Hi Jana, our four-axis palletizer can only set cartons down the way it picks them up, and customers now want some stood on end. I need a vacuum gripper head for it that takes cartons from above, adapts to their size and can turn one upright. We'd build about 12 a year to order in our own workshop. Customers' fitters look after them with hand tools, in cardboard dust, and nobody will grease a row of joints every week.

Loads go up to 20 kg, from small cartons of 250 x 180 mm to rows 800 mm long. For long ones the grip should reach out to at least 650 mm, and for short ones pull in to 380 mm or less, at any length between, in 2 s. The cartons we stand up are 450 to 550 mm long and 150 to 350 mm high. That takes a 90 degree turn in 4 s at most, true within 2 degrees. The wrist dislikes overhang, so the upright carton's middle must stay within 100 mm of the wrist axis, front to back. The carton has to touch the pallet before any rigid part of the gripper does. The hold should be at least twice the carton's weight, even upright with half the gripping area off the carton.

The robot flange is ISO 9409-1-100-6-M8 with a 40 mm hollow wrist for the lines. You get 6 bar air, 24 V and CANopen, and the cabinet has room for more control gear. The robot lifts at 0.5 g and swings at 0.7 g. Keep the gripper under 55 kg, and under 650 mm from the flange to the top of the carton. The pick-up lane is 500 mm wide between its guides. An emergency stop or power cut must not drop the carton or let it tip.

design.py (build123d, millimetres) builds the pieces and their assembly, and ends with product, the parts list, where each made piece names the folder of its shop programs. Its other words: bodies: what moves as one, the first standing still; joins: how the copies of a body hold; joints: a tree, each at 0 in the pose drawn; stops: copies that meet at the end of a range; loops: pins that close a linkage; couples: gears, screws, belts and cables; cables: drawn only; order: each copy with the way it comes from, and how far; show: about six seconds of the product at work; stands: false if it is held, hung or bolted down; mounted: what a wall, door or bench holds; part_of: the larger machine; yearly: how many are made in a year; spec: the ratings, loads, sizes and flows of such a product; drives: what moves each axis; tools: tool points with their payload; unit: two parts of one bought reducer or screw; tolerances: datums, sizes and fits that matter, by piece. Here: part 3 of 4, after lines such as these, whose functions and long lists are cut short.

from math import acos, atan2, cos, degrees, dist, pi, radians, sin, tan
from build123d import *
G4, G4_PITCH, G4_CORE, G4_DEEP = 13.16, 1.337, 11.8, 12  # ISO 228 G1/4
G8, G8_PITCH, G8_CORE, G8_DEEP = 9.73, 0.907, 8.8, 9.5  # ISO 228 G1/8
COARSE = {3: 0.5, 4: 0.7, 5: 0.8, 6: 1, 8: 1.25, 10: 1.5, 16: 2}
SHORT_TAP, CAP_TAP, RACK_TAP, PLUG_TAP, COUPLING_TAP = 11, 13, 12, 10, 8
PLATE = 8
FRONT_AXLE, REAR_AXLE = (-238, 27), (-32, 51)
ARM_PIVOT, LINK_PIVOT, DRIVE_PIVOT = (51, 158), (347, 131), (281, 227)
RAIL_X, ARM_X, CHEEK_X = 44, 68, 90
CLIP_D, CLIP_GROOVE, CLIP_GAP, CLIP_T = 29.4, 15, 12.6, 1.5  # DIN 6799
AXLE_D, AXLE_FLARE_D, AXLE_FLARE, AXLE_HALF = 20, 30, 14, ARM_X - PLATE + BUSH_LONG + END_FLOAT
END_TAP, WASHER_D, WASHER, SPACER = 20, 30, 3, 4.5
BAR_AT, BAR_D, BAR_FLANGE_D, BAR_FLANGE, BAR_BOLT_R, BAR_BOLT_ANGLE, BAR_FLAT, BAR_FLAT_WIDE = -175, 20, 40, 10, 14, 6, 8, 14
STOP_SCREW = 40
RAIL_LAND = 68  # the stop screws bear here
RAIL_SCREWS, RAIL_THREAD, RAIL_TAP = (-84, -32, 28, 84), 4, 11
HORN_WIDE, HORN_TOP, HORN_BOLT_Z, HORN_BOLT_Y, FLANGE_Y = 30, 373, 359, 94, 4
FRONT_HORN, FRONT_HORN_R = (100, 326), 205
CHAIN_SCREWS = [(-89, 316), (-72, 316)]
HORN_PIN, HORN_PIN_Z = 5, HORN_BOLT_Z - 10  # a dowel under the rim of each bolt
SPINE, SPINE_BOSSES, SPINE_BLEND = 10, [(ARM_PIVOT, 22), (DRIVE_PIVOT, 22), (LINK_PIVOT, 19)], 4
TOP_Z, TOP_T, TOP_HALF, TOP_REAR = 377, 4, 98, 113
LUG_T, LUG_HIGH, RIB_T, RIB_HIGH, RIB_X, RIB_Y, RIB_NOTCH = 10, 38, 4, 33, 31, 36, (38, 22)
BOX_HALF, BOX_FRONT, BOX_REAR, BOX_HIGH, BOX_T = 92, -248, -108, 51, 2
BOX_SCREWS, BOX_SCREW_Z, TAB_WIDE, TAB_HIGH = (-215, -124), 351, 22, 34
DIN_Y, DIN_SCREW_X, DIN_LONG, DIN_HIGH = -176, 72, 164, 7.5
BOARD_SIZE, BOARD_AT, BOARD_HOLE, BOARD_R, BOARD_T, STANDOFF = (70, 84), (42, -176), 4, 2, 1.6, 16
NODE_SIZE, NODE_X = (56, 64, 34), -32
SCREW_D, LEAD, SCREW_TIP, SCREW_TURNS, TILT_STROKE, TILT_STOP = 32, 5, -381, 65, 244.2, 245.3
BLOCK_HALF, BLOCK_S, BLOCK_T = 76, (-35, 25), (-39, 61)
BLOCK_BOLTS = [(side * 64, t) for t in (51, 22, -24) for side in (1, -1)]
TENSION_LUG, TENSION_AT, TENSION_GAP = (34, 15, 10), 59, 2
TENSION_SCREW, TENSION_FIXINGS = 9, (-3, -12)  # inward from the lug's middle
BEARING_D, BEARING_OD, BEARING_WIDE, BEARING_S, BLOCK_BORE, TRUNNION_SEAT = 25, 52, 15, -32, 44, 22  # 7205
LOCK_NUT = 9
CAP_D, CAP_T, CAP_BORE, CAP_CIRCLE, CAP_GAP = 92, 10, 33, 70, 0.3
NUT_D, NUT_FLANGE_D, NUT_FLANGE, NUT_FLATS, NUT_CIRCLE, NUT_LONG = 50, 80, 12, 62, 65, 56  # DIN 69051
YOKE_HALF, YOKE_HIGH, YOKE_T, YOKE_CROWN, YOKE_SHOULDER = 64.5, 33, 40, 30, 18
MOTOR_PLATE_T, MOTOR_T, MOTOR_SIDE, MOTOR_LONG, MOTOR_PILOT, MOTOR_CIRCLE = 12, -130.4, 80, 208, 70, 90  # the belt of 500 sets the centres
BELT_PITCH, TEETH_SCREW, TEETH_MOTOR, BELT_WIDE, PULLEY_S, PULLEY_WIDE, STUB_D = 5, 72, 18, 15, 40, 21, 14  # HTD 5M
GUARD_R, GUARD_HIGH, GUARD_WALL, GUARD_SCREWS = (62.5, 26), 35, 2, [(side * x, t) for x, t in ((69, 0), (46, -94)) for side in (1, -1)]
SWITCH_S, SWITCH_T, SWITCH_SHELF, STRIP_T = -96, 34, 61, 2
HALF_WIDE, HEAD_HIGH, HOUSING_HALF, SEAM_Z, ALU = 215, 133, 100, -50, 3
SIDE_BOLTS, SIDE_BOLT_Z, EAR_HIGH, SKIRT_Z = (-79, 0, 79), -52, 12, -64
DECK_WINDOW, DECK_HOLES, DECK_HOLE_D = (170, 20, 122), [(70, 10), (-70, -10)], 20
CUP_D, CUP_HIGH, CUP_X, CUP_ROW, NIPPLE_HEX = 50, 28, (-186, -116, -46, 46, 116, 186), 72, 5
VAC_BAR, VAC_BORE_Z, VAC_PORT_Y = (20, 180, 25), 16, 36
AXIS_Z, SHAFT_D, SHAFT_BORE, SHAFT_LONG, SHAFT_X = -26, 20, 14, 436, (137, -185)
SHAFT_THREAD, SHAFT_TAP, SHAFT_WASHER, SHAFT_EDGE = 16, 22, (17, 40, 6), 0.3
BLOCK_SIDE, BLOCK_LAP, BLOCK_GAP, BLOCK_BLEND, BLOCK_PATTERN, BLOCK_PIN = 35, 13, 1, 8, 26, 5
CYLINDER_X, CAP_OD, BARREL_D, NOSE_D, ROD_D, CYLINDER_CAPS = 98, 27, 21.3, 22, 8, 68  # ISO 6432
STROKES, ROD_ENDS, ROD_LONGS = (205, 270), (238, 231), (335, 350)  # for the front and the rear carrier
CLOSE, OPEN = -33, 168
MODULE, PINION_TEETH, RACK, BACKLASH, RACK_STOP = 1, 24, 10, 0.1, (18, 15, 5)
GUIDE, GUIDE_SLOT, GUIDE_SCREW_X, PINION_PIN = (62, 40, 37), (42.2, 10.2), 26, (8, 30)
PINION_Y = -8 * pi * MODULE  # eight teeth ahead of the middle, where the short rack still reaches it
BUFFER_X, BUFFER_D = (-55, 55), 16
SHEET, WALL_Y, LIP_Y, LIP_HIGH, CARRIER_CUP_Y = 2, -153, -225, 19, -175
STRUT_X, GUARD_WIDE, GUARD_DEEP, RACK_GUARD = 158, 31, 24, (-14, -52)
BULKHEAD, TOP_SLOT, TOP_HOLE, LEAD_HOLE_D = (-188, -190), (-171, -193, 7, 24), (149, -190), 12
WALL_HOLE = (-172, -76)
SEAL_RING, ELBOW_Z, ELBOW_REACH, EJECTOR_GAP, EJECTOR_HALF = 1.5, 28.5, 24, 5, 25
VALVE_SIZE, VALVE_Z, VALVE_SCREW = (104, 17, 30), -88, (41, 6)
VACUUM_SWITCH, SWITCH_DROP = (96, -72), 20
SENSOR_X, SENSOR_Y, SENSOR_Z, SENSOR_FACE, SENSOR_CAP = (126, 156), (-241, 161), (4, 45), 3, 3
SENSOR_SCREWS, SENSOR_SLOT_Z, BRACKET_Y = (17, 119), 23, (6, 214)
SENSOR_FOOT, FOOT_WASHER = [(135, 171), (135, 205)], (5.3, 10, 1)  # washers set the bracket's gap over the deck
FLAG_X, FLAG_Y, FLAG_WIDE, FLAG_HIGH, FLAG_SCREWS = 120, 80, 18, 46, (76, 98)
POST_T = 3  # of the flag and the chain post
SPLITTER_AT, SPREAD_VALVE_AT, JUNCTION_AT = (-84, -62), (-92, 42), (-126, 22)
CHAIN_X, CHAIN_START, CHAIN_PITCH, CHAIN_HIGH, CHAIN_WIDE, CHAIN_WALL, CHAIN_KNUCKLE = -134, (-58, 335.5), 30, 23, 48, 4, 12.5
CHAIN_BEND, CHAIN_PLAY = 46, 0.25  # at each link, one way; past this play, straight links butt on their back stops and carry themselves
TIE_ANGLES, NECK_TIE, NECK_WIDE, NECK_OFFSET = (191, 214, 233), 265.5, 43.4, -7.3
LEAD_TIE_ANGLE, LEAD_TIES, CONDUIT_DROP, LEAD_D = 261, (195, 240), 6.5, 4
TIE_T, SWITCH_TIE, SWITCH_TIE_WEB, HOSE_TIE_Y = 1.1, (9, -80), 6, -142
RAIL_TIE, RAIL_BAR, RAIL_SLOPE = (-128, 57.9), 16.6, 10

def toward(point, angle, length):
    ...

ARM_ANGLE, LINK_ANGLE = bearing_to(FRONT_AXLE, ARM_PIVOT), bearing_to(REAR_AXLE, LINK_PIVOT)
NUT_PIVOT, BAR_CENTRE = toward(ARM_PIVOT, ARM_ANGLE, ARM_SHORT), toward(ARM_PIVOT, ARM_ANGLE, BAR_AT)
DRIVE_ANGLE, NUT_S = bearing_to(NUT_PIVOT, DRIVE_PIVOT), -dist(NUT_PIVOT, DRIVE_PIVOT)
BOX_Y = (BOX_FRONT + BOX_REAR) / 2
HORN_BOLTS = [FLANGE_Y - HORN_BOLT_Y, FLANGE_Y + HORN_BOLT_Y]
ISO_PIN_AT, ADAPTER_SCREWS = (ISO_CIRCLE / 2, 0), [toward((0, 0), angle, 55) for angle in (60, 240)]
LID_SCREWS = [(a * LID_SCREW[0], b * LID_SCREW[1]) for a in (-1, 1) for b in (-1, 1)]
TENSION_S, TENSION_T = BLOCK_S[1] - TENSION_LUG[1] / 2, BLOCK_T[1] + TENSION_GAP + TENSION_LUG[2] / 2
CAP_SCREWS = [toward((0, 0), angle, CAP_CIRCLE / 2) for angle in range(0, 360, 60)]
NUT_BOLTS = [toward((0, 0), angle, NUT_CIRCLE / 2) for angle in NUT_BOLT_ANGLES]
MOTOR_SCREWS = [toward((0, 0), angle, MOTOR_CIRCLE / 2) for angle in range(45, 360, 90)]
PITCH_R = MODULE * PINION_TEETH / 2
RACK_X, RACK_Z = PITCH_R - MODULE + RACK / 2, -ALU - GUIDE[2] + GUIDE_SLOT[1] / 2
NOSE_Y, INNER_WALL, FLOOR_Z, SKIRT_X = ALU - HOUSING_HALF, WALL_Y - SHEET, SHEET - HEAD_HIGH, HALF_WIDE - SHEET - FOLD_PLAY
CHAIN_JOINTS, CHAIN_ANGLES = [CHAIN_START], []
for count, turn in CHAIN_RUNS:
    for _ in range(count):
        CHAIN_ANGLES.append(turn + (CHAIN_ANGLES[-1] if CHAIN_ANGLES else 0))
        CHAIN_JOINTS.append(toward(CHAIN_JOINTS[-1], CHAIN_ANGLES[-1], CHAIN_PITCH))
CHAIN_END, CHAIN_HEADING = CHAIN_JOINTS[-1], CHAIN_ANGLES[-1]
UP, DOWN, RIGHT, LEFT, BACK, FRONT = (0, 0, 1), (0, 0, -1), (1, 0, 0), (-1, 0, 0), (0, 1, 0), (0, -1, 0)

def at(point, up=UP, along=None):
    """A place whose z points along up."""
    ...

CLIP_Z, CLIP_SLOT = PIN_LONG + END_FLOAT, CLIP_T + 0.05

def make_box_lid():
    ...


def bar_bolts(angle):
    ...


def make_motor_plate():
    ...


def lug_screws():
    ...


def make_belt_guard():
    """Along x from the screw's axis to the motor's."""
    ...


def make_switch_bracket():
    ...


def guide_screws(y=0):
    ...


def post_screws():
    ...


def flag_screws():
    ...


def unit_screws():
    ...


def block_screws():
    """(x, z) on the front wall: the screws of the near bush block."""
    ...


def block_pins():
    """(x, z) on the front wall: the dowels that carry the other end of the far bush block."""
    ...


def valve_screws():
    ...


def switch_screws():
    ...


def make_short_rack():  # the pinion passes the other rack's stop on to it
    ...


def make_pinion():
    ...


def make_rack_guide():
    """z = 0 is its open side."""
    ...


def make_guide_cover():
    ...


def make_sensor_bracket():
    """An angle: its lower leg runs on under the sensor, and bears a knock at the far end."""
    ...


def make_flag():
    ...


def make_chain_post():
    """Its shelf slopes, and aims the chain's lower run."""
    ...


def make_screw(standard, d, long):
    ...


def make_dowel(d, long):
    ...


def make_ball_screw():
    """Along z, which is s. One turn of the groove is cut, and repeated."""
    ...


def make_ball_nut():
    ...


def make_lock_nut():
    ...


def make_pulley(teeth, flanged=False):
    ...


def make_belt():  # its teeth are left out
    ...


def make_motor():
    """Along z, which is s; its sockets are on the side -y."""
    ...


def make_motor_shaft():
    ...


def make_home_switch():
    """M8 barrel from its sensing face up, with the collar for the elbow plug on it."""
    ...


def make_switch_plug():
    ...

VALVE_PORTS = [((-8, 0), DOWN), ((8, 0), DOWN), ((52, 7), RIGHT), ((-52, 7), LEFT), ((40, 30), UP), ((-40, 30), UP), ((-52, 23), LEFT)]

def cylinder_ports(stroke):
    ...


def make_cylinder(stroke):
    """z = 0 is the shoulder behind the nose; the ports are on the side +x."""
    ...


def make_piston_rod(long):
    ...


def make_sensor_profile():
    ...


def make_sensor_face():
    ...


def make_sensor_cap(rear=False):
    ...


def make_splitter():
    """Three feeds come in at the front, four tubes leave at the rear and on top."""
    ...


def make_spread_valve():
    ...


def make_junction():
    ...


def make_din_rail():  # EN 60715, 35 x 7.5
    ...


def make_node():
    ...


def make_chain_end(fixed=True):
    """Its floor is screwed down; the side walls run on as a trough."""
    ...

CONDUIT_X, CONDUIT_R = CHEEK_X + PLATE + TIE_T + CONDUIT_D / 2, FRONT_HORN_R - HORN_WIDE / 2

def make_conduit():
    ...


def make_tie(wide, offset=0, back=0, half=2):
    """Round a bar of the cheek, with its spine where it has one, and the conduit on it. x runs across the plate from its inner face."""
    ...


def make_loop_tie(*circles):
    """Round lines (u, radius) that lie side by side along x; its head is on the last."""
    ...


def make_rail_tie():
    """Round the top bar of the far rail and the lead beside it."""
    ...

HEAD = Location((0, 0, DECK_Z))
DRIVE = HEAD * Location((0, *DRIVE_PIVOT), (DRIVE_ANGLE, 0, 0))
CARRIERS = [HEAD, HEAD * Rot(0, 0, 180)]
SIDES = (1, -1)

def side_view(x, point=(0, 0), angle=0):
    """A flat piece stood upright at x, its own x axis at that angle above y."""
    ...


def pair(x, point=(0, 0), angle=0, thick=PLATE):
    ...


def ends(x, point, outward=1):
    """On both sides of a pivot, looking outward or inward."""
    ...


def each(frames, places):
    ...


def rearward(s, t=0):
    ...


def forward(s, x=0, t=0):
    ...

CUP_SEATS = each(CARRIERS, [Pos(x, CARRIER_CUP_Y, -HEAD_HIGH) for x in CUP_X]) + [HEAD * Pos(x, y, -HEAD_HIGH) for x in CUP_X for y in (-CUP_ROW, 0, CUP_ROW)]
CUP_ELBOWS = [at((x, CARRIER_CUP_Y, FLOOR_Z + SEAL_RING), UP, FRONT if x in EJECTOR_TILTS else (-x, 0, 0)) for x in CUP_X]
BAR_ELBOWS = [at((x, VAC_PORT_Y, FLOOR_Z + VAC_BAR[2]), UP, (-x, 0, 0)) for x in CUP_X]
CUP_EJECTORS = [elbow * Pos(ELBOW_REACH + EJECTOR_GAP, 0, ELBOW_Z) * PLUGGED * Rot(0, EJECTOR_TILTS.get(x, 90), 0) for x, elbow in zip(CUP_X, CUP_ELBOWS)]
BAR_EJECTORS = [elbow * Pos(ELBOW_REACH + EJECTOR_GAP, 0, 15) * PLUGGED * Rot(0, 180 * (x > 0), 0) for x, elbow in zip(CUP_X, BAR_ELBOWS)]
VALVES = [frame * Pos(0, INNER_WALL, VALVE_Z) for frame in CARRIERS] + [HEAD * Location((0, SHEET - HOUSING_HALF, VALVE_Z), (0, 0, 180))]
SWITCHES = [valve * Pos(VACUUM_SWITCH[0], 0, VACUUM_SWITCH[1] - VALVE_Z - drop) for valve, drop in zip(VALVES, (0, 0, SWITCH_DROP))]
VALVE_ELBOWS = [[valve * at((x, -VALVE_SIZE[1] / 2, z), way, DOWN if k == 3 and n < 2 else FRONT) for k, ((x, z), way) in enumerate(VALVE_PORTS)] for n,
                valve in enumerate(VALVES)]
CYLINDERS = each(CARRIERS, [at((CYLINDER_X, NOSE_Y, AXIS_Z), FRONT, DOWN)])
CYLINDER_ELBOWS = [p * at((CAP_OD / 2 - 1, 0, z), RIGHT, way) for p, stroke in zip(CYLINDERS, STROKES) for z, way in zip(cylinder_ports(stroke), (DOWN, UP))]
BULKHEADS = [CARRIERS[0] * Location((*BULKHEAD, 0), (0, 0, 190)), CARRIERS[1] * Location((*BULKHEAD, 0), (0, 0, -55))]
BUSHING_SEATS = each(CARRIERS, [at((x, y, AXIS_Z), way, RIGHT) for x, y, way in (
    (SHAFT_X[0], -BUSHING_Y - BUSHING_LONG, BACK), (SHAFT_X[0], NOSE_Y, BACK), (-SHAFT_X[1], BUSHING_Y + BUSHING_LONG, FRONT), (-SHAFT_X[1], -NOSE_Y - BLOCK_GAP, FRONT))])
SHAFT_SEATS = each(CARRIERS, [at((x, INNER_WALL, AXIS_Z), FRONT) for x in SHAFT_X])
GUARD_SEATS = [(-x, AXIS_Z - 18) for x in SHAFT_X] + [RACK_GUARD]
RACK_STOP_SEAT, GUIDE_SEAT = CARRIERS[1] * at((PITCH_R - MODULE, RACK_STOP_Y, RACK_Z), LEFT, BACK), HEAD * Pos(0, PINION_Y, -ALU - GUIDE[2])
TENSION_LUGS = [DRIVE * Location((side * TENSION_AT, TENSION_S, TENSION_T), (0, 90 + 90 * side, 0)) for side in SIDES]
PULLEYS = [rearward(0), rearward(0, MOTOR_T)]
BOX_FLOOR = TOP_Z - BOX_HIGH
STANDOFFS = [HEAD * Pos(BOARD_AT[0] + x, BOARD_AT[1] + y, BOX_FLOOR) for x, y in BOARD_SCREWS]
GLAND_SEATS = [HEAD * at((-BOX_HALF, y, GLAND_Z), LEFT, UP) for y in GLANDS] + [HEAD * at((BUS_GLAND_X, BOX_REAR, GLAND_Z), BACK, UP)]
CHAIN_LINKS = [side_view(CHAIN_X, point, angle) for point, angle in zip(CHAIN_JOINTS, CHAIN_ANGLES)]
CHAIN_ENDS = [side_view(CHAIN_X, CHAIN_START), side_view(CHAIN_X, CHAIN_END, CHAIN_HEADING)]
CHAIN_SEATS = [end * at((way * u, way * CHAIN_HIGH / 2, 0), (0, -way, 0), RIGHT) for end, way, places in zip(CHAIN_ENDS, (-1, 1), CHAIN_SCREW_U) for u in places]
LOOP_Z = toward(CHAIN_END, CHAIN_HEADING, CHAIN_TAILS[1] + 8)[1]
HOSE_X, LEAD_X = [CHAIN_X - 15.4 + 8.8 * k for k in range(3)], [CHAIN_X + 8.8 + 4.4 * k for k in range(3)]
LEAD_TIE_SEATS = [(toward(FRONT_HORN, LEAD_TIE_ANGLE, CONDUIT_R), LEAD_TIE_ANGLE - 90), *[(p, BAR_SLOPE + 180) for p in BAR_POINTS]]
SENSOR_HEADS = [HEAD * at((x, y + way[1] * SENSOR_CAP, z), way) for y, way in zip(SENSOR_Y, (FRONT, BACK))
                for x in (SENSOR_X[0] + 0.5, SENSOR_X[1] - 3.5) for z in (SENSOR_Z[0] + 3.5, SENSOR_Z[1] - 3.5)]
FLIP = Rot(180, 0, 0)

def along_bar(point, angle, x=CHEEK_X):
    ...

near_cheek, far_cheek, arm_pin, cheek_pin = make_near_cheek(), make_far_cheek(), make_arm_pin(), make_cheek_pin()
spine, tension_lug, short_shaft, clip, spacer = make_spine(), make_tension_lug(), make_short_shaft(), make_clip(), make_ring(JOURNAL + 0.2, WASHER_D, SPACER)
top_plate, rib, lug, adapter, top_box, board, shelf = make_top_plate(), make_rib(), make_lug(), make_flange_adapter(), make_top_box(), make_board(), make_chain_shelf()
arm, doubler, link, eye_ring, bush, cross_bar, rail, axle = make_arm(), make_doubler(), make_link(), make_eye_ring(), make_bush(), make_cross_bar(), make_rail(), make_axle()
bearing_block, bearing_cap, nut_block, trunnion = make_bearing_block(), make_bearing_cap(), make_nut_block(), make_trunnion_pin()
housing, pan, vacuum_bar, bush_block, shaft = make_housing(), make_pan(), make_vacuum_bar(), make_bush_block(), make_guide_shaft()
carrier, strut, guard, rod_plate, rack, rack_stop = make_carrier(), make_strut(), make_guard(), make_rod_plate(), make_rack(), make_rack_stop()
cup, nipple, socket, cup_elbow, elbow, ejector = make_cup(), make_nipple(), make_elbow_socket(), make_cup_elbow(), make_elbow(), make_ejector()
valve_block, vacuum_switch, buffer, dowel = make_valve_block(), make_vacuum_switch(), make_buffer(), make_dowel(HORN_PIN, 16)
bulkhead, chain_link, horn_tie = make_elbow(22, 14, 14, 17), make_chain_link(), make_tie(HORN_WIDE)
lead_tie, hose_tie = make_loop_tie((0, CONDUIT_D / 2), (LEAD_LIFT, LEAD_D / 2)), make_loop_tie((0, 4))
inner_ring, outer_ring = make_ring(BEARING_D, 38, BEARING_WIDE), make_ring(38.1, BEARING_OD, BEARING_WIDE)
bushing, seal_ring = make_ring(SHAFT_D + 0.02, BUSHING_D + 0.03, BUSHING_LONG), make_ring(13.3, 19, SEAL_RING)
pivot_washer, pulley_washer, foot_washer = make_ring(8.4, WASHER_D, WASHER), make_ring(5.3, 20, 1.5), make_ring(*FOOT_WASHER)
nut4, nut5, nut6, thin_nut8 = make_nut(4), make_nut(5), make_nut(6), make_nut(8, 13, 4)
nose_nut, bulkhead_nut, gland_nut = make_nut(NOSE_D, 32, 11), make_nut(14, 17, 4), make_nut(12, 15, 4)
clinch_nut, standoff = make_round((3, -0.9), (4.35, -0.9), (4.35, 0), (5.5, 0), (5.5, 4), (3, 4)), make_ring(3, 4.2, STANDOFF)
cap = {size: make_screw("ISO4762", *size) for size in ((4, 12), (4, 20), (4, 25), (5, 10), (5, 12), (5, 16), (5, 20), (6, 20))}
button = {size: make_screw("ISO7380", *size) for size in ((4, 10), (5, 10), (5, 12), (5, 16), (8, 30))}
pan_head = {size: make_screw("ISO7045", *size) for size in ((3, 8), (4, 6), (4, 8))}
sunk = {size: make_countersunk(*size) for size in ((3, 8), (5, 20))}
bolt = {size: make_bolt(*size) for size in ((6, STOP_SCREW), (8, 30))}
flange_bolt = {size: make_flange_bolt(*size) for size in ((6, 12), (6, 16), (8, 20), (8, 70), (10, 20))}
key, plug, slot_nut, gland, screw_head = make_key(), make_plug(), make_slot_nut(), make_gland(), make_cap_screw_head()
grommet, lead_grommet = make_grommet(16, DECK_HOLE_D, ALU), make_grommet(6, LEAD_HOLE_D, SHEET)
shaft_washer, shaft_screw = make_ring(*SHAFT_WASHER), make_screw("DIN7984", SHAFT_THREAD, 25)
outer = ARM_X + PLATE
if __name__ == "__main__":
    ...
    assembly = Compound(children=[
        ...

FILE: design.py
        *[HEAD * at((x, FLANGE_Y + y, TOP_Z), DOWN) * cap[5, 16] for x, y in ADAPTER_SCREWS],  # Adapter screw
        *[HEAD * Location((0, FLANGE_Y, TOP_Z), (0, 0, turn)) * rib for turn in (0, 180)],  # Rib
        *[p * lug for y in HORN_BOLTS for p in pair(CHEEK_X - LUG_T, (y, TOP_Z), thick=LUG_T)],  # Lug
        side_view(CHEEK_X) * near_cheek,  # Near cheek-1
        side_view(-CHEEK_X - PLATE) * far_cheek,  # Far cheek-1
        *[p * spine for p in pair(CHEEK_X - SPINE, thick=SPINE)],  # Spine
        *[p * dowel for y in HORN_BOLTS for p in ends(CHEEK_X + PLATE, (y, HORN_PIN_Z), -1)],  # Horn dowel
        *[p * flange_bolt[10, 20] for y in HORN_BOLTS for p in ends(CHEEK_X + PLATE, (y, HORN_BOLT_Z))],  # Horn bolt
        *[p * arm_pin for p in ends(CHEEK_X, ARM_PIVOT, -1)],  # Arm pin
        *[p * cheek_pin for pivot in (LINK_PIVOT, DRIVE_PIVOT) for p in ends(CHEEK_X, pivot, -1)],  # Cheek pin
        HEAD * Pos(0, BOX_Y, BOX_FLOOR) * top_box,  # Top box-1
        HEAD * Pos(0, BOX_Y, TOP_Z + TOP_T) * make_box_lid(),  # Box lid-1
        *[HEAD * Pos(x, BOX_Y + y, TOP_Z + TOP_T + BOX_T) * pan_head[4, 6] for x, y in LID_SCREWS],  # Lid screw
        *[p * pan_head[4, 8] for y in BOX_SCREWS for p in ends(BOX_HALF, (y, BOX_SCREW_Z))],  # Box screw
        HEAD * Pos(0, DIN_Y, BOX_FLOOR + BOX_T) * make_din_rail(),  # Top-hat rail-1
        *[HEAD * at((side * DIN_SCREW_X, DIN_Y, BOX_FLOOR), DOWN) * button[5, 10] for side in SIDES],  # Top-hat screw
        *[HEAD * Pos(side * DIN_SCREW_X, DIN_Y, BOX_FLOOR + BOX_T + 1) * nut5 for side in SIDES],  # Top-hat nut
        HEAD * Pos(NODE_X, DIN_Y, BOX_FLOOR + BOX_T + DIN_HIGH) * make_node(),  # Bus node-1
        *[p * standoff for p in STANDOFFS],  # Standoff
        HEAD * Pos(*BOARD_AT, BOX_FLOOR + STANDOFF) * board,  # Distribution board-1
        *[p * Pos(0, 0, STANDOFF + BOARD_T) * pan_head[3, 8] for p in STANDOFFS],  # Board screw
        *[p * gland for p in GLAND_SEATS],  # Gland
        *[p * Pos(0, 0, -BOX_T) * FLIP * gland_nut for p in GLAND_SEATS],  # Gland nut
        HEAD * shelf,  # Chain shelf-1
        *[HEAD * at((-CHEEK_X - PLATE - SHEET, *p), LEFT) * button[4, 10] for p in CHAIN_SCREWS],  # Shelf screw
        CHAIN_ENDS[0] * make_chain_end(),  # Chain fixed end-1
        *[p * chain_link for p in CHAIN_LINKS],  # Chain link
        CHAIN_ENDS[1] * make_chain_end(False),  # Chain moving end-1
        *[p * Pos(0, 0, 2) * button[5, 16] for p in CHAIN_SEATS],  # Chain screw
        *[p * Pos(0, 0, -t) * FLIP * nut5 for p, t in zip(CHAIN_SEATS, (SHEET, SHEET, POST_T, POST_T))],  # Chain nut
        HEAD * make_conduit(),  # Conduit-1
        *[along_bar(toward(FRONT_HORN, angle, CONDUIT_R), angle + 90) * horn_tie for angle in TIE_ANGLES],  # Horn tie
        along_bar(toward(FRONT_HORN, NECK_TIE, CONDUIT_R + NECK_OFFSET), NECK_TIE - 90) * make_tie(NECK_WIDE, NECK_OFFSET, SPINE, 1.25),  # Neck tie-1
        *[along_bar(p, angle, CONDUIT_X) * Rot(0, 0, 90) * lead_tie for p, angle in LEAD_TIE_SEATS],  # Lead tie

        *[p * arm for p in pair(ARM_X, ARM_PIVOT, ARM_ANGLE)],  # Arm
        *[p * doubler for p in pair(ARM_X - PLATE, ARM_PIVOT, ARM_ANGLE)],  # Doubler
        side_view(0, BAR_CENTRE) * cross_bar,  # Cross bar-1
        *[p * flange_bolt[6, 16] for u, v in bar_bolts(BAR_BOLT_ANGLE) for p in ends(outer, (BAR_CENTRE[0] + u, BAR_CENTRE[1] + v))],  # Bar bolt
        *[HEAD * Pos(side * (RAIL_X + PLATE / 2), BAR_CENTRE[0], RAIL_LAND + STOP_SCREW) * bolt[6, STOP_SCREW] for side in SIDES],  # Stop screw
        *[HEAD * Location((side * (RAIL_X + PLATE / 2), BAR_CENTRE[0], BAR_CENTRE[1] + BAR_FLAT)) * nut6 for side in SIDES],  # Stop nut
        *[p * link for p in pair(ARM_X, REAR_AXLE, LINK_ANGLE)],  # Link
        *[p * eye_ring for pivot in (REAR_AXLE, LINK_PIVOT) for p in pair(ARM_X - PLATE, pivot)],  # Eye ring
        *[p * bush for p in ends(ARM_X - PLATE, FRONT_AXLE) + ends(outer, ARM_PIVOT, -1) + ends(ARM_X, NUT_PIVOT)],  # Bush
        *[p * bush for p in ends(ARM_X - PLATE, REAR_AXLE) + ends(outer, LINK_PIVOT, -1) + ends(BLOCK_HALF, DRIVE_PIVOT, -1)],  # Bush
        *[p * spacer for pivot in (FRONT_AXLE, REAR_AXLE) for p in ends(RAIL_X + PLATE, pivot)],  # Spacer
        *[p * pivot_washer for pivot in (FRONT_AXLE, REAR_AXLE) for p in ends(AXLE_HALF, pivot)],  # Pivot washer
        *[p * flange_bolt[8, 20] for pivot in (FRONT_AXLE, REAR_AXLE) for p in ends(AXLE_HALF + WASHER, pivot)],  # Pivot bolt
        *[HEAD * at((side * (CHEEK_X - CLIP_Z - CLIP_SLOT + CLIP_T), *LINK_PIVOT), (-side, 0, 0), FRONT) * clip for side in SIDES],  # Link clip

        DRIVE * bearing_block,  # Bearing block-1
        rearward(0) * make_ball_screw(),  # Ball screw-1
        forward(NUT_S - YOKE_T / 2) * make_ball_nut(),  # Ball nut-1
        forward(NUT_S) * nut_block,  # Nut block-1
        *[forward(NUT_S - YOKE_T / 2 - NUT_FLANGE, *p) * bolt[8, 30] for p in NUT_BOLTS],  # Nut bolt
        *[p * trunnion for p in ends(YOKE_HALF, NUT_PIVOT)],  # Trunnion pin
        *[rearward(BEARING_S + k * BEARING_WIDE) * inner_ring for k in (0, 1)],  # Bearing inner ring
        *[rearward(BEARING_S + k * BEARING_WIDE) * outer_ring for k in (0, 1)],  # Bearing outer ring
        rearward(BEARING_S + 2 * BEARING_WIDE) * make_lock_nut(),  # Lock nut-1
        forward(BEARING_S) * bearing_cap,  # Bearing cap-1
        *[forward(BLOCK_S[0] - CAP_GAP - CAP_T, *p) * cap[6, 20] for p in CAP_SCREWS],  # Cap screw
        forward(BLOCK_S[1] + MOTOR_PLATE_T) * make_motor_plate(),  # Motor plate-1
        *[forward(BLOCK_S[0] - STRIP_T * (k < 2), *p) * flange_bolt[8, 70] for k, p in enumerate(BLOCK_BOLTS)],  # Block bolt
        *[p * tension_lug for p in TENSION_LUGS],  # Tension lug
        *[DRIVE * at((x, BLOCK_S[1] + MOTOR_PLATE_T, t), BACK) * cap[4, 20] for x, t in lug_screws()],  # Lug screw
        *[DRIVE * Pos(side * (TENSION_AT - TENSION_SCREW), TENSION_S, TENSION_T + TENSION_LUG[2] / 2) * sunk[5, 20] for side in SIDES],  # Tension screw
        rearward(0, MOTOR_T) * make_motor(),  # Tilt motor-1
        rearward(0, MOTOR_T) * make_motor_shaft(),  # Tilt motor shaft-1
        *[forward(BLOCK_S[1] - 10, x, MOTOR_T + t) * cap[5, 20] for x, t in MOTOR_SCREWS],  # Motor screw
        rearward(PULLEY_S) * make_pulley(TEETH_SCREW),  # Screw pulley-1
        rearward(PULLEY_S, MOTOR_T) * make_pulley(TEETH_MOTOR, flanged=True),  # Motor pulley-1
        *[p * at((STUB_D / 2 - 3, 0, PULLEY_S + PULLEY_WIDE / 2 - 0.5), RIGHT, UP) * key for p in PULLEYS],  # Key
        *[p * Pos(0, 0, PULLEY_S + PULLEY_WIDE) * pulley_washer for p in PULLEYS],  # Pulley washer
        *[p * Pos(0, 0, PULLEY_S + PULLEY_WIDE + 1.5) * cap[5, 12] for p in PULLEYS],  # Pulley screw, thread lock
        DRIVE * at((0, PULLEY_S + (PULLEY_WIDE - BELT_WIDE) / 2, 0), BACK, DOWN) * make_belt(),  # Belt-1
        DRIVE * at((0, BLOCK_S[1] + MOTOR_PLATE_T, 0), BACK, DOWN) * make_belt_guard(),  # Belt guard-1
        *[DRIVE * at((x, BLOCK_S[1] + MOTOR_PLATE_T + 4, t), BACK) * cap[4, 12] for x, t in GUARD_SCREWS],  # Guard screw
        DRIVE * make_switch_bracket(),  # Switch bracket-1
        DRIVE * Pos(0, SWITCH_S, SWITCH_T) * make_home_switch(),  # Home switch-1
        DRIVE * Pos(0, SWITCH_S, SWITCH_T + 52) * make_switch_plug(),  # Home switch plug-1
        *[DRIVE * Pos(0, SWITCH_S, t) * thin_nut8 for t in (SWITCH_SHELF, SWITCH_SHELF - STRIP_T - 4)],  # Switch nut
        DRIVE * at((*SWITCH_TIE, SWITCH_SHELF), RIGHT, UP) * make_loop_tie((-STRIP_T / 2, SWITCH_TIE_WEB / 2 + 0.15), (LEAD_D / 2, LEAD_D / 2)),  # Switch tie-1

        HEAD * housing,  # Housing-1
        *[p * clinch_nut for y in SIDE_BOLTS for p in ends(SKIRT_X - ALU, (y, SIDE_BOLT_Z), -1)],  # Clinch nut
        *[p * rail for p in pair(RAIL_X)],  # Rail
        *[side_view(0, pivot) * axle for pivot in (FRONT_AXLE, REAR_AXLE)],  # Axle
        *[HEAD * at((side * (RAIL_X + PLATE / 2), y, -ALU), DOWN) * cap[RAIL_THREAD, 12] for side in SIDES for y in RAIL_SCREWS],  # Rail screw
        *[p * Pos(0, 0, AXIS_Z) * bush_block for p in CARRIERS],  # Bush block
        *[p * bushing for p in BUSHING_SEATS],  # Ball bushing
        *[p * button[5, 12] for p in each(CARRIERS, [at((x, -HOUSING_HALF, z), FRONT) for x, z in block_screws()])],  # Block screw

        *[p * dowel for p in each(CARRIERS, [at((-x, -NOSE_Y - BLOCK_GAP - SHORT_TAP, z), BACK) for x, z in block_pins()])],  # Block dowel
        GUIDE_SEAT * make_rack_guide(),  # Rack guide-1
        *[HEAD * Pos(*p) * button[5, 12] for p in guide_screws(PINION_Y)],  # Guide screw
        GUIDE_SEAT * make_dowel(*PINION_PIN),  # Pinion pin-1
        HEAD * Pos(0, PINION_Y, RACK_Z - RACK / 2) * make_pinion(),  # Pinion-1
        GUIDE_SEAT * Pos(0, 0, -SHEET) * make_guide_cover(),  # Guide cover-1
        *[GUIDE_SEAT * at((*p, -SHEET), DOWN) * button[5, 10] for p in guide_screws()],  # Cover screw
        CYLINDERS[0] * make_cylinder(STROKES[0]),  # Short cylinder-1
        CYLINDERS[1] * make_cylinder(STROKES[1]),  # Cylinder-1
        *[p * Pos(0, 0, ALU) * nose_nut for p in CYLINDERS],  # Nose nut
        CYLINDERS[0] * Pos(0, 0, ROD_ENDS[0] + NOSE_Y) * make_piston_rod(ROD_LONGS[0]),  # Short piston rod-1
        CYLINDERS[1] * Pos(0, 0, ROD_ENDS[1] + NOSE_Y) * make_piston_rod(ROD_LONGS[1]),  # Piston rod-1
        *[p * elbow for p in CYLINDER_ELBOWS],  # Cylinder elbow
        *[p * buffer for p in each(CARRIERS, [at((x, -HOUSING_HALF, AXIS_Z), FRONT) for x in BUFFER_X])],  # Buffer
        *[p * nut5 for p in each(CARRIERS, [at((x, NOSE_Y, AXIS_Z), BACK) for x in BUFFER_X])],  # Buffer nut
        HEAD * Pos(0, FLAG_Y) * make_flag(),  # Flag-1
        *[HEAD * Pos(*p, POST_T) * button[4, 10] for p in flag_screws()],  # Flag screw
        *[HEAD * at((*p, -ALU), DOWN) * nut4 for p in flag_screws()],  # Flag nut
        HEAD * Pos(CHAIN_X, 0) * make_chain_post(),  # Chain post-1
        *[HEAD * Pos(*p, POST_T) * button[5, 12] for p in post_screws()],  # Post screw
        *[HEAD * at((*p, -ALU), DOWN) * nut5 for p in post_screws()],  # Post nut
        HEAD * Pos(*SPLITTER_AT) * make_splitter(),  # Air distributor-1
        HEAD * Pos(*SPREAD_VALVE_AT) * make_spread_valve(),  # Spread valve-1
        HEAD * Pos(*JUNCTION_AT) * make_junction(),  # Junction box-1
        *[HEAD * at((*p, -ALU), DOWN) * button[4, 10] for p in unit_screws()],  # Deck screw
        *[HEAD * Pos(*p) * grommet for p in DECK_HOLES],  # Grommet
        along_bar(RAIL_TIE, RAIL_SLOPE + 180, -RAIL_X - PLATE) * make_rail_tie(),  # Rail tie-1
        *[HEAD * at((x, HOSE_TIE_Y + 5.5 * k, LOOP_Z), BACK, UP) * hose_tie for k, x in enumerate(HOSE_X)],  # Hose tie
        HEAD * Pos(0, 0, -HEAD_HIGH) * pan,  # Pan-1
        *[p * flange_bolt[6, 12] for y in SIDE_BOLTS for p in ends(HALF_WIDE, (y, SIDE_BOLT_Z))],  # Pan bolt
        *[HEAD * Pos(x, 0, FLOOR_Z) * vacuum_bar for x in CUP_X],  # Vacuum bar
        *[HEAD * at((x, way[1] * VAC_BAR[1] / 2, FLOOR_Z + VAC_BORE_Z), way) * plug for x in CUP_X for way in (FRONT, BACK)],  # Bar plug, thread sealant
        *[HEAD * p * elbow for p in BAR_ELBOWS],  # Bar elbow

        *[p * carrier for p in CARRIERS],  # Carrier
        *[p * strut for p in each(CARRIERS, [at((x, 0, 0), RIGHT, BACK) for x in (STRUT_X, -STRUT_X - SHEET)])],  # Strut
        *[p * guard for p in each(CARRIERS, [Pos(x, INNER_WALL, z) for x, z in GUARD_SEATS])],  # Guard
        *[p * rod_plate for p in each(CARRIERS, [at((CYLINDER_X, LIP_Y, AXIS_Z), FRONT, RIGHT)])],  # Rod plate
        *[p * thin_nut8 for p in each(CARRIERS, [at((CYLINDER_X, LIP_Y + SHEET, AXIS_Z), BACK), at((CYLINDER_X, LIP_Y - SHEET, AXIS_Z), FRONT)])],  # Rod nut
        *[p * Pos(0, 0, -SHEET) * FLIP * short_shaft for p in SHAFT_SEATS[:2]],  # Short shaft
        *[p * Pos(0, 0, -SHEET) * FLIP * shaft for p in SHAFT_SEATS[2:]],  # Guide shaft
        *[p * shaft_washer for p in SHAFT_SEATS],  # Shaft washer
        *[p * Pos(0, 0, SHAFT_WASHER[2]) * shaft_screw for p in SHAFT_SEATS],  # Shaft screw, thread lock
        *[p * lead_grommet for p in (HEAD * at((WALL_HOLE[0], WALL_Y, WALL_HOLE[1]), BACK), CARRIERS[1] * Pos(*TOP_HOLE))],  # Lead grommet
        CARRIERS[0] * Pos(PITCH_R, 0, RACK_Z) * make_short_rack(),  # Short rack-1
        CARRIERS[1] * Pos(PITCH_R, 0, RACK_Z) * rack,  # Rack-1
        *[p * at((RACK_X, INNER_WALL, RACK_Z), FRONT) * button[5, 12] for p in CARRIERS],  # Rack screw, thread lock
        RACK_STOP_SEAT * rack_stop,  # Rack stop-1
        RACK_STOP_SEAT * Pos(0, 0, RACK_STOP[2]) * make_screw("DIN7984", 5, 12),  # Rack stop screw-1
        *[p * bulkhead for p in BULKHEADS],  # Bulkhead elbow
        *[p * Pos(0, 0, -SHEET) * FLIP * bulkhead_nut for p in BULKHEADS],  # Bulkhead nut
        *[p * nipple for p in CUP_SEATS],  # Nipple
        *[p * Pos(0, 0, -NIPPLE_HEX) * cup for p in CUP_SEATS],  # Suction cup
        *[p * Pos(0, 0, -SEAL_RING) * seal_ring for p in each(CARRIERS, CUP_ELBOWS)],  # Seal ring
        *[p * socket for p in each(CARRIERS, CUP_ELBOWS)],  # Elbow socket
        *[p * cup_elbow for p in each(CARRIERS, CUP_ELBOWS)],  # Vacuum elbow
        *[p * ejector for p in each(CARRIERS, CUP_EJECTORS) + each([HEAD], BAR_EJECTORS)],  # Ejector
        *[p * valve_block for p in VALVES],  # Valve block
        *[p * elbow for elbows in VALVE_ELBOWS for p in elbows],  # Valve elbow
        *[p * at((x, SHEET, z - VALVE_Z), BACK) * cap[4, 25] for p in VALVES for x, z in valve_screws()],  # Valve screw
        *[p * at((x, -VALVE_SIZE[1], z - VALVE_Z), FRONT) * nut4 for p in VALVES for x, z in valve_screws()],  # Valve nut
        *[p * vacuum_switch for p in SWITCHES],  # Vacuum switch
        *[p * at((0, SHEET, z - VACUUM_SWITCH[1]), BACK) * pan_head[3, 8] for p in SWITCHES for _, z in switch_screws()],  # Switch screw
        HEAD * make_sensor_bracket(),  # Sensor bracket-1
        *[HEAD * Pos(*p) * foot_washer for p in SENSOR_FOOT],  # Foot washer
        *[HEAD * Pos(*p, FOOT_WASHER[2] + SHEET) * button[5, 12] for p in SENSOR_FOOT],  # Foot screw
        *[HEAD * at((*p, -SHEET), DOWN) * nut5 for p in SENSOR_FOOT],  # Foot nut
        HEAD * make_sensor_profile(),  # Position sensor-1
        HEAD * make_sensor_face(),  # Sensor face-1
        HEAD * make_sensor_cap(),  # Sensor front cap-1
        HEAD * make_sensor_cap(True),  # Sensor rear cap-1
        *[p * screw_head for p in SENSOR_HEADS],  # Sensor cap head
        *[HEAD * at((SENSOR_X[1] - 2, y, SENSOR_SLOT_Z), RIGHT, BACK) * slot_nut for y in SENSOR_SCREWS],  # Slot nut
        *[HEAD * at((SENSOR_X[1] + SHEET, y, SENSOR_SLOT_Z), RIGHT) * foot_washer for y in SENSOR_SCREWS],  # Sensor washer
        *[HEAD * at((SENSOR_X[1] + SHEET + FOOT_WASHER[2], y, SENSOR_SLOT_Z), RIGHT) * cap[5, 10] for y in SENSOR_SCREWS],  # Sensor screw
    ])


# ---------------------------------------------------------------- product

def n(name, first, last=None, step=1):
    """The names of copies first to last."""
    return [f"{name}-{k}" for k in range(first, (last or first) + 1, step)]


def every(counts):
    return [copy for name, count in counts.items() for copy in n(name, 1, count)]


def spot(place, *point):
    return list((place * Pos(*point)).position)


def way(place, direction):
    return [b - a for a, b in zip(spot(place, 0, 0, 0), spot(place, *direction))]


def made(name, material, finish):
    return {name: {"folder": name.lower().replace(" ", "_"), "material": material, "finish": finish}}


def thread(male, d, pitch, start, end):
    return {"male": male, "d": d, "pitch": pitch, "from": start, "to": end}


def male(d, long, pitch=None):
    return [thread(True, d, pitch or COARSE[d], [0, 0, 0], [0, 0, -long])]


def female(d, long, pitch=None):
    return [thread(False, d, pitch or COARSE[d], [0, 0, 0], [0, 0, long])]


def unit(bought, material, finish, grams, threads=(), **more):
    return {"bought": bought, "material": material, "finish": finish, "grams": grams, **({"threads": list(threads)} if threads else {}), **more}


def flanged(d, long, grams):
    return unit(f"hexagon flange bolt DIN 6921 M{d}x{long}, serrated", "steel", "zinc steel", grams, male(d, long))


INOX, AL, AL_SHEET = "stainless steel 304", "aluminium 6061-T6", "aluminium 5052-H32"
BLASTED, BRIGHT, MATT, BLACK, BLUE, GREY = "steel", "stainless steel", "aluminium", "black plastic", "#2f9be6 plastic", "#a9aeb0 plastic"
PLATE_STEEL, PIN_STEEL = "structural steel S355", "stainless steel 420"
BALL_SCREW = "ball screw 32x5 with flanged nut DIN 69051, ends machined"
MOTOR = "AC servo motor 1 kW, frame 80, shaft 14, 3.2 N m, 9.6 N m peak, 6000 rpm at most, with absolute encoder and 24 V brake 4.5 N m"
CUP, CUP_ELBOW = "bellows suction cup 50 with nipple G1/4, its thread coated with sealant", "push-in swivel elbow G1/4 female x 6"
SENSOR = "inductive position sensor 360 mm, 24 V, 0 to 10 V, with a switch output"
SHORT_CYLINDER, CYLINDER = [f"pneumatic cylinder ISO 6432, bore 20, stroke {stroke}{rod}, 6 bar" for stroke, rod in zip(STROKES, (", extended rod", ""))]
CHAIN = "self-supporting energy chain 40 x 19, pitch 30, radius 38 one way, ends with strain relief"
SWITCH = "inductive proximity switch M8, 24 V, range 2 mm on all metals, with elbow plug"
BEARING, ELBOW = "angular contact ball bearing 7205, 25 x 52 x 15, sealed", unit("push-in swivel elbow G1/8 x 6 with O-ring", "PBT", BLACK, 9, male(G8, 6, G8_PITCH))
STUB_THREAD = thread(False, 5, 0.8, [0, 0, PULLEY_S + PULLEY_WIDE - 1], [0, 0, PULLEY_S + PULLEY_WIDE - 13])
# Screws and nuts go in with medium thread lock, except the serrated bolts and what is set and held by a lock nut (stop screws, home switch).
STANDARD = {
    "ISO7380 M8x30": ["Robot screw"], "ISO4762 M5x16": ["Adapter screw"], "ISO4762 M6x20": ["Cap screw"], "ISO4762 M5x20": ["Motor screw"],
    "ISO4762 M5x12": ["Pulley screw, thread lock"], "ISO4762 M4x12": ["Guard screw", "Rail screw"],
    "ISO4762 M4x25": ["Valve screw"], "ISO4762 M4x20": ["Lug screw"], "ISO4762 M5x10": ["Sensor screw"], "ISO7380 M5x10": ["Top-hat screw", "Cover screw"],
    "ISO7380 M5x16": ["Chain screw"], "ISO10642 M3x8": ["Coupling screw"], "ISO10642 M5x20": ["Tension screw"], "ISO7045 M4x6": ["Lid screw"],
    "ISO7380 M5x12": ["Block screw", "Guide screw", "Post screw", "Rack screw, thread lock", "Foot screw"],
    "ISO7380 M4x10": ["Shelf screw", "Flag screw", "Deck screw"], "ISO7045 M4x8": ["Box screw"], "ISO7045 M3x8": ["Board screw", "Switch screw"],
    f"ISO4017 M6x{STOP_SCREW}": ["Stop screw"], "ISO4017 M8x30": ["Nut bolt"], "ISO4026 M10x8": ["Bar plug, thread sealant"],
    "ISO4032 M4": ["Flag nut", "Valve nut"], "ISO4032 M5": ["Top-hat nut", "Chain nut", "Buffer nut", "Post nut", "Foot nut"], "ISO4032 M6": ["Stop nut"],
    "ISO7089 M5": ["Foot washer", "Sensor washer"], "ISO4035 M8": ["Rod nut"], "ISO4035 M8x1": ["Switch nut"], "ISO2338 8x16": ["Flange dowel"], "ISO2338 8x30": ["Pinion pin"],
    "ISO2338 5x16": ["Horn dowel", "Block dowel"], "CLINCH M6": ["Clinch nut"], f"STANDOFF M3x{STANDOFF}": ["Standoff"], "GLAND M12": ["Gland"]}

PIECES = {name: {"bought": size, "finish": BLACK if "GLAND" in size else "zinc steel"} for size, names in STANDARD.items() for name in names}
PIECES["Robot screw"]["hosted"] = True
for names, material, finish in (
        (("Near cheek", "Far cheek", "Spine", "Arm", "Doubler", "Link", "Eye ring", "Rail"), PLATE_STEEL, BLASTED),
        (("Top plate", "Rib", "Lug"), INOX, BLASTED), (("Arm pin", "Cheek pin", "Trunnion pin", "Axle"), PIN_STEEL, BRIGHT),
        (("Carrier", "Strut", "Guard", "Rod plate", "Rack stop", "Guide cover", "Sensor bracket", "Switch bracket", "Chain shelf"), INOX, BRIGHT),
        (("Flange adapter", "Cross bar", "Bearing block", "Nut block", "Motor plate", "Tension lug", "Bush block", "Rack guide", "Vacuum bar"), AL, MATT),
        (("Housing", "Pan", "Top box", "Box lid", "Chain post"), AL_SHEET, MATT), (("Bearing cap",), AL, "black anodised"),
        (("Pinion",), "brass C360", "brass"), (("Guide shaft", "Short shaft"), "hardened shaft steel", "chrome"),
        (("Rack", "Short rack"), "steel C45", "blackened steel"), (("Flag",), PLATE_STEEL, "blackened steel"),
        (("Belt guard",), "PA12", "light grey plastic"), (("Distribution board",), "FR4", "green plastic")):
    for name in names:
        PIECES |= made(name, material, finish)
PIECES |= {
    "Horn bolt": flanged(10, 20, 28), "Block bolt": flanged(8, 70, 36), "Pivot bolt": flanged(8, 20, 16), "Bar bolt": flanged(6, 16, 7), "Pan bolt": flanged(6, 12, 6),
    "Pivot washer": unit("large washer 8.4 x 30 x 3", "stainless steel", BRIGHT, 15), "Pulley washer": unit("large washer 5.3 x 20 x 1.5", "steel", "zinc steel", 3),
    "Bush": unit("self-lubricating flanged bush ISO 4379 F 20 x 26 x 20, bronze with graphite", "phosphor bronze", "bronze", 41),
    "Spacer": unit("spacer washer 20 x 30 x 4.5", "stainless steel", BRIGHT, 14),
    "Link clip": unit("E-clip DIN6799 15", "spring steel", "blackened steel", 4),
    "Shaft washer": unit("heavy washer DIN 7349, 17 x 40 x 6", "steel", "zinc steel", 48),
    "Shaft screw, thread lock": unit("low head cap screw DIN 7984 M16x25", "steel", "zinc steel", 60, male(SHAFT_THREAD, 25)),  # 30 N m, once the bushings have lined the shafts up
    "Rack stop screw": unit("low head cap screw DIN 7984 M5x12", "steel", "zinc steel", 3, male(5, 12)),  # its head passes through the front carrier's guard
    "Ball screw": unit(BALL_SCREW, "steel", "chrome", 2230, [thread(True, BEARING_D, 1.5, [0, 0, BEARING_S + 2 * BEARING_WIDE],
            [0, 0, BEARING_S + 2 * BEARING_WIDE + LOCK_NUT + 2]), STUB_THREAD]),
    "Ball nut": unit(BALL_SCREW, "steel", "steel", 650),
    "Bearing inner ring": unit(BEARING, "steel", "steel", 50), "Bearing outer ring": unit(BEARING, "steel", "steel", 80),
    "Lock nut": unit("lock nut KMK5 M25x1.5 with locking insert", "steel", "steel", 35, female(BEARING_D, LOCK_NUT, 1.5)),
    "Tilt motor": unit(MOTOR, "aluminium", "black paint", 3400), "Tilt motor shaft": unit(MOTOR, "steel", "steel", 90, [STUB_THREAD]),
    "Screw pulley": unit("toothed pulley HTD 5M, 72 teeth, webbed, bore 14 with keyway", "aluminium", MATT, 310),
    "Motor pulley": unit("toothed pulley HTD 5M, 18 teeth, flanged, bore 14 with keyway", "aluminium", MATT, 28),
    "Belt": unit("toothed belt HTD 500-5M-15", "rubber", "black rubber", 30), "Key": unit("parallel key DIN 6885 A 5x5x14", "steel", "steel", 3),
    "Home switch": unit(SWITCH, "brass", "nickel", 14, [thread(True, 8, 1, [0, 0, 44], [0, 0, 5])]), "Home switch plug": unit(SWITCH, "TPU", BLACK, 6),
    "Top-hat rail": unit("top-hat rail EN 60715 35 x 7.5", "steel", "zinc steel", 55),
    "Bus node": unit("CANopen input/output node 24 V 3 W, 16 outputs 0.5 A in two separately fed groups, 8 inputs, 1 analogue", "PA6", GREY, 120),
    "Gland nut": unit("gland lock nut M12x1.5", "brass", "nickel", 3, female(12, 4, 1.5)),
    "Chain link": unit(CHAIN, "PA6-GF30", BLACK, 11), "Chain fixed end": unit(CHAIN, "PA6-GF30", BLACK, 30), "Chain moving end": unit(CHAIN, "PA6-GF30", BLACK, 22),
    "Conduit": unit("corrugated conduit 18.5, PA6", "PA6", BLACK, 50, flexible=True),
    "Horn tie": unit("cable tie 4 x 150", "PA6", BLACK, 1, flexible=True), "Neck tie": unit("cable tie 2.5 x 200", "PA6", BLACK, 1, flexible=True),
    **dict.fromkeys(("Lead tie", "Switch tie"), unit("cable tie 2.5 x 100", "PA6", BLACK, 0.3, flexible=True)),
    "Hose tie": unit("cable tie 2.5 x 100, natural", "PA6", "white plastic", 0.2, flexible=True),
    "Ball bushing": unit("linear ball bushing KH2030, 20 x 28 x 30, with wipers", "steel", "blackened steel", 33),
    **{name: unit(bought, "aluminium", MATT, grams, [thread(True, NOSE_D, 1.5, [0, 0, 0], [0, 0, 20])] +
                  [thread(False, G8, G8_PITCH, [CAP_OD / 2 - 1, 0, z], [CAP_OD / 2 - 8, 0, z]) for z in cylinder_ports(stroke)])
       for name, bought, grams, stroke in (("Short cylinder", SHORT_CYLINDER, 235, STROKES[0]), ("Cylinder", CYLINDER, 260, STROKES[1]))},
    "Short piston rod": unit(SHORT_CYLINDER, "stainless steel", "steel", 134, male(ROD_D, 20)), "Piston rod": unit(CYLINDER, "stainless steel", "steel", 140, male(ROD_D, 20)),
    "Nose nut": unit("cylinder nose nut M22x1.5", "steel", "zinc steel", 40, female(NOSE_D, 11, 1.5)),
    "Cylinder elbow": ELBOW, "Bar elbow": ELBOW, "Valve elbow": ELBOW,
    "Buffer": unit("rubber buffer 16 x 20 with stud M5", "rubber", "black rubber", 7, male(5, 10)),
    "Air distributor": unit("push-in air distributor, 3 x 8 in, 4 x 6 out", "PBT", BLACK, 45, [thread(False, 4, 0.7, [x, 0, 0], [x, 0, 8]) for x in (-14, 14)]),
    "Spread valve": unit("solenoid valve 5/3, centre closed, 24 V 2 W, on a base with two pairs of outlets, throttles and silencers", "aluminium", BLACK, 130,
                         [thread(False, 4, 0.7, [0, y, 0], [0, y, 8]) for y in (-24, 24)]),
    "Junction box": unit("sensor and valve junction box, 8 x M8 with 8 poles, 24 V 1.5 A", "PBT", BLACK, 90, [thread(False, 4, 0.7, [0, y, 0], [0, y, 8]) for y in (-40, 40)]),
    "Grommet": unit("rubber grommet 16 x 20", "rubber", "black rubber", 2), "Lead grommet": unit("rubber grommet 6 x 12", "rubber", "black rubber", 1),
    "Line coupling": unit("keyed round multiple coupling 40, plug half with the groove: 3 x air 8, motor power 6 poles 250 V 10 A, 18 signal poles", "PBT", BLACK, 85),
    "Rail tie": unit("cable tie 3 x 100", "PA6", "white plastic", 1, flexible=True),
    "Bulkhead elbow": unit("push-in bulkhead elbow M14x1, 6", "PBT", BLACK, 22, male(14, 14, 1)),
    "Bulkhead nut": unit("bulkhead nut M14x1", "brass", "nickel", 4, female(14, 4, 1)),
    "Suction cup": unit(CUP, "TPU", "#1b2088 rubber", 12), "Nipple": unit(CUP, "aluminium", MATT, 7, [thread(True, G4, G4_PITCH, [0, 0, 0], [0, 0, 11])]),
    "Seal ring": unit("sealing ring G1/4", "PA6", "white plastic", 1),
    "Elbow socket": unit(CUP_ELBOW, "brass", "nickel", 14, female(G4, 10, G4_PITCH)), "Vacuum elbow": unit(CUP_ELBOW, "PBT", BLACK, 5),
    "Ejector": unit("vacuum ejector, nozzle 1.0, with silencer, plug-in stem 6 and plugged gauge port 4", "PBT", BLACK, 16),
    "Valve block": unit("valve block, 3 solenoid valves 3/2 normally open, 24 V 1 W each", "aluminium", "#b9bab6 paint", 170,
                        [thread(False, G8, G8_PITCH, [x, -VALVE_SIZE[1] / 2, z], [x - 6.5 * w[0], -VALVE_SIZE[1] / 2, z - 6.5 * w[2]]) for (x, z), w in VALVE_PORTS]),
    "Vacuum switch": unit("vacuum switch 0 to -1 bar, 24 V", "PBT", BLACK, 18,
                          [thread(False, 3, 0.5, [0, 0, z - VACUUM_SWITCH[1]], [0, -8, z - VACUUM_SWITCH[1]]) for _, z in switch_screws()]),
    "Position sensor": unit(SENSOR, "aluminium", "#2fd0b4 paint", 480), "Sensor face": unit(SENSOR, "PA6", BLACK, 50),
    "Sensor front cap": unit(SENSOR, "PA6", BLACK, 5), "Sensor rear cap": unit(SENSOR, "PA6", BLACK, 15), "Sensor cap head": unit(SENSOR, "steel", "zinc steel", 0.2),
    "Slot nut": unit("T-slot nut M5", "steel", "zinc steel", 3, [thread(False, 5, 0.8, [0, 0, 0], [0, 0, -4])])}

PER_CARRIER = {"Carrier": 1, "Strut": 2, "Guard": 3, "Rod plate": 1, "Rod nut": 2, "Shaft washer": 2,
               "Shaft screw, thread lock": 2, "Lead grommet": 1, "Rack screw, thread lock": 1,
               "Bulkhead elbow": 1, "Bulkhead nut": 1, "Nipple": 6, "Suction cup": 6, "Seal ring": 6, "Elbow socket": 6, "Vacuum elbow": 6, "Ejector": 6,
               "Valve block": 1, "Valve elbow": 7, "Valve screw": 2, "Valve nut": 2, "Vacuum switch": 1, "Switch screw": 2}
SHAFTS, RACKS = [n("Short shaft", 1, 2), n("Guide shaft", 1, 2)], ["Short rack-1", "Rack-1"]
RAMS = [["Short cylinder-1", "Short piston rod-1"], ["Cylinder-1", "Piston rod-1"]]
SENSOR_UNIT = every({"Position sensor": 1, "Sensor face": 1, "Sensor front cap": 1, "Sensor rear cap": 1, "Sensor cap head": 8})
CENTRE_CUPS = n("Nipple", 13, 30) + n("Suction cup", 13, 30)
LINKS = len(CHAIN_LINKS)


def of(k, *names):
    """The copies of these pieces on carrier k (0 front, 1 rear); k = 2 gives the same valves in the pan."""
    return [copy for name in names for copy in n(name, k * PER_CARRIER[name] + 1, (k + 1) * PER_CARRIER[name])]


BODIES = {
    "frame": ["Flange adapter-1", "Top plate-1"],
    "drive": every({"Bearing block": 1, "Bearing outer ring": 2, "Bearing cap": 1, "Cap screw": 6, "Motor plate": 1, "Block bolt": 6, "Tilt motor": 1,
                    "Motor screw": 4, "Belt": 1, "Belt guard": 1, "Guard screw": 4, "Switch bracket": 1, "Home switch": 1, "Home switch plug": 1,
                    "Switch nut": 2, "Switch tie": 1, "Tension lug": 2, "Lug screw": 4, "Tension screw": 2}) + n("Bush", 11, 12),
    "screw": every({"Ball screw": 1, "Bearing inner ring": 2, "Lock nut": 1, "Screw pulley": 1, "Key": 1, "Pulley washer": 1, "Pulley screw, thread lock": 1}),
    "rotor": ["Tilt motor shaft-1", "Motor pulley-1", "Key-2", "Pulley washer-2", "Pulley screw, thread lock-2"],
    "nut": every({"Ball nut": 1, "Nut block": 1, "Nut bolt": 6, "Trunnion pin": 2}),
    "arms": every({"Arm": 2, "Doubler": 2, "Cross bar": 1, "Bar bolt": 4, "Stop screw": 2, "Stop nut": 2, "Bush": 6}),
    "near link": ["Link-1", *n("Eye ring", 1, 3, 2), *n("Bush", 7, 9, 2)],
    "far link": ["Link-2", *n("Eye ring", 2, 4, 2), *n("Bush", 8, 10, 2)],
    "head": every({"Housing": 1, "Clinch nut": 6, "Rail": 2, "Axle": 2, "Rail screw": 8, "Pivot washer": 4, "Pivot bolt": 4, "Bush block": 2, "Ball bushing": 8,
                   "Spacer": 4, "Block dowel": 4, "Short cylinder": 1, "Hose tie": 3,
                   "Block screw": 8, "Rack guide": 1, "Guide screw": 2, "Pinion pin": 1, "Guide cover": 1, "Cover screw": 2, "Cylinder": 1, "Nose nut": 2,
                   "Cylinder elbow": 4, "Buffer": 4, "Buffer nut": 4, "Flag": 1, "Flag screw": 2, "Flag nut": 2, "Chain post": 1, "Post screw": 2, "Post nut": 2,
                   "Chain moving end": 1, "Air distributor": 1, "Spread valve": 1, "Junction box": 1, "Deck screw": 6, "Grommet": 2, "Rail tie": 1, "Pan": 1,
                   "Pan bolt": 6, "Vacuum bar": 6, "Bar plug, thread sealant": 12, "Bar elbow": 6})
    + n("Chain screw", 3, 4) + n("Chain nut", 3, 4) + CENTRE_CUPS
    + of(2, "Ejector", "Valve block", "Valve elbow", "Valve screw", "Valve nut", "Vacuum switch", "Switch screw"),
    "pinion": ["Pinion-1"],
    "front carrier": of(0, *PER_CARRIER) + [*SHAFTS[0], RACKS[0], RAMS[0][1]],
    "rear carrier": of(1, *PER_CARRIER) + [*SHAFTS[1], RACKS[1], RAMS[1][1]] + SENSOR_UNIT
    + every({"Rack stop": 1, "Rack stop screw": 1, "Sensor bracket": 1, "Foot washer": 2, "Foot screw": 2, "Foot nut": 2, "Slot nut": 2, "Sensor washer": 2, "Sensor screw": 2}),
    **{f"chain {k}": n("Chain link", k) for k in range(1, LINKS + 1)}}


def hinge(name, on, moves, pivot, x=0, **more):
    return {"name": name, "type": "hinge", "on": on, "moves": moves, "at": spot(HEAD, x, *pivot), "axis": RIGHT, **more}


def pin(first, second, pivot, x=0):
    return {"between": [first, second], "at": spot(HEAD, x, *pivot), "axis": RIGHT}


def chain_hinge(k, on):
    """Link k on the body before or behind it. It bends from straight, on its back stops, by CHAIN_BEND into the loop."""
    headings = [0, *CHAIN_ANGLES, CHAIN_HEADING]
    joint, other, way = (k - 1, k - 1, -1) if k <= CLOSING else (k, k + 1, 1)
    bent, play = headings[k] - headings[other], degrees(2 * CHAIN_PLAY / CHAIN_HIGH)
    return hinge(f"chain {k}", on, f"chain {k}", CHAIN_JOINTS[joint], CHAIN_X, limp=True, range=sorted([-way * play - bent, way * CHAIN_BEND - bent]))


CLOSING = 23  # the chain hangs from both ends, and closes behind this link
# Flat, the screw draws the stop screws onto the rails. Upright, the controller ends the stroke at 90 degrees; at 95, well before their dead centre at 113,
# the links land on the arms' front eyes, and stall the drive with 0.9 kN each. The load pulls away from that stop.
# Cartons that are to stand upright are picked with the carriers closed, since the arms swing through the front carrier's path; those under 400 long, off centre.
JOINTS = [
    hinge("drive trunnion", "frame", "drive", DRIVE_PIVOT),
    {"name": "tilt", "type": "slide", "on": "drive", "moves": "nut", "at": spot(DRIVE, 0, NUT_S, 0), "axis": way(DRIVE, FRONT), "range": [0, TILT_STOP],
     "after": {"front spread": CLOSE}},
    {"name": "screw", "type": "hinge", "on": "drive", "moves": "screw", "at": spot(DRIVE, 0, BEARING_S + BEARING_WIDE, 0), "axis": way(DRIVE, BACK)},
    {"name": "rotor", "type": "hinge", "on": "drive", "moves": "rotor", "at": spot(DRIVE, 0, BLOCK_S[1], MOTOR_T), "axis": way(DRIVE, BACK)},
    hinge("arm pivot", "frame", "arms", ARM_PIVOT),
    hinge("front axle", "arms", "head", FRONT_AXLE),
    hinge("near link pivot", "frame", "near link", LINK_PIVOT, ARM_X),
    hinge("far link pivot", "frame", "far link", LINK_PIVOT, -ARM_X),
    {"name": "front spread", "type": "slide", "on": "head", "moves": "front carrier", "at": spot(HEAD, SHAFT_X[0], 0, AXIS_Z), "axis": FRONT, "range": [CLOSE, OPEN]},
    {"name": "pinion", "type": "hinge", "on": "head", "moves": "pinion", "at": spot(HEAD, 0, PINION_Y, RACK_Z), "axis": DOWN},
    {"name": "rear spread", "type": "slide", "on": "head", "moves": "rear carrier", "at": spot(HEAD, -SHAFT_X[0], 0, AXIS_Z), "axis": BACK, "range": [CLOSE, OPEN]},
    *[chain_hinge(k, f"chain {k - 1}" if k > 1 else "frame") for k in range(1, CLOSING + 1)],
    *[chain_hinge(k, f"chain {k + 1}" if k < LINKS else "head") for k in range(LINKS, CLOSING, -1)]]


def joined(how, firsts, seconds):
    """Copy by copy; a shorter second list is repeated."""
    return [[first, seconds[k % len(seconds)], how] for k, first in enumerate(firsts)]


CHEEKS, ARMS, LINK_PLATES = ["Near cheek-1", "Far cheek-1"], n("Arm", 1, 2), n("Link", 1, 2)
TIES, SMALL_TIES = every({"Horn tie": len(TIE_ANGLES), "Neck tie": 1}), every({"Lead tie": len(LEAD_TIE_SEATS), "Switch tie": 1, "Rail tie": 1, "Hose tie": 3})
FRAME_PINS = n("Arm pin", 1, 2) + n("Cheek pin", 1, 4)
# Welds are TIG. Bushes and pins are pressed in with retaining compound; the pivots need no grease, and worn pins are pressed out from the outside.
# The cheeks are lined up on bars through their three seats, and then reamed with the lugs for the horn dowels.
JOINS = [
    *joined("weld", n("Rib", 1, 2) + n("Lug", 1, 4), ["Top plate-1"]), *joined("weld", n("Spine", 1, 2), CHEEKS),
    *joined("press", FRAME_PINS, CHEEKS), *joined("press", FRAME_PINS, n("Spine", 1, 2)), *joined("press", n("Horn dowel", 1, 4), n("Lug", 1, 4)),
    *joined("snap", n("Link clip", 1, 2), n("Cheek pin", 1, 2)),
    *joined("weld", n("Lug", 1, 4), n("Rib", 1, 2)), *joined("weld", n("Doubler", 1, 2), ARMS), *joined("weld", n("Eye ring", 1, 4), LINK_PLATES),
    *[join for k in (0, 1) for join in joined("weld", of(k, "Strut", "Guard", "Rod plate"), of(k, "Carrier"))],
    *joined("press", n("Bush", 1, 6), ARMS), *joined("press", n("Bush", 7, 10), LINK_PLATES), *joined("press", n("Bush", 11, 12), ["Bearing block-1"]),
    *[[axle, rail, "press"] for axle in n("Axle", 1, 2) for rail in n("Rail", 1, 2)], *joined("press", n("Trunnion pin", 1, 2), ["Nut block-1"]),
    *joined("press", n("Ball bushing", 1, 4) + n("Block dowel", 1, 2), ["Bush block-1"]), *joined("press", n("Ball bushing", 5, 8) + n("Block dowel", 3, 4), ["Bush block-2"]),
    ["Flange dowel-1", "Flange adapter-1", "press"], ["Pinion pin-1", "Rack guide-1", "press"],
    *joined("press", n("Clinch nut", 1, 6), ["Housing-1"]), *joined("press", n("Standoff", 1, 4), ["Top box-1"]),
    *joined("press", n("Ejector", 1, 18), n("Vacuum elbow", 1, 12) + n("Bar elbow", 1, 6)),
    ["Bus node-1", "Top-hat rail-1", "snap"], *joined("tie", TIES, ["Near cheek-1"]), *joined("tie", TIES, ["Conduit-1"]),
    *joined("tie", n("Lead tie", 1, len(LEAD_TIE_SEATS)), ["Conduit-1"]), ["Switch tie-1", "Switch bracket-1", "tie"], ["Rail tie-1", "Rail-2", "tie"]]
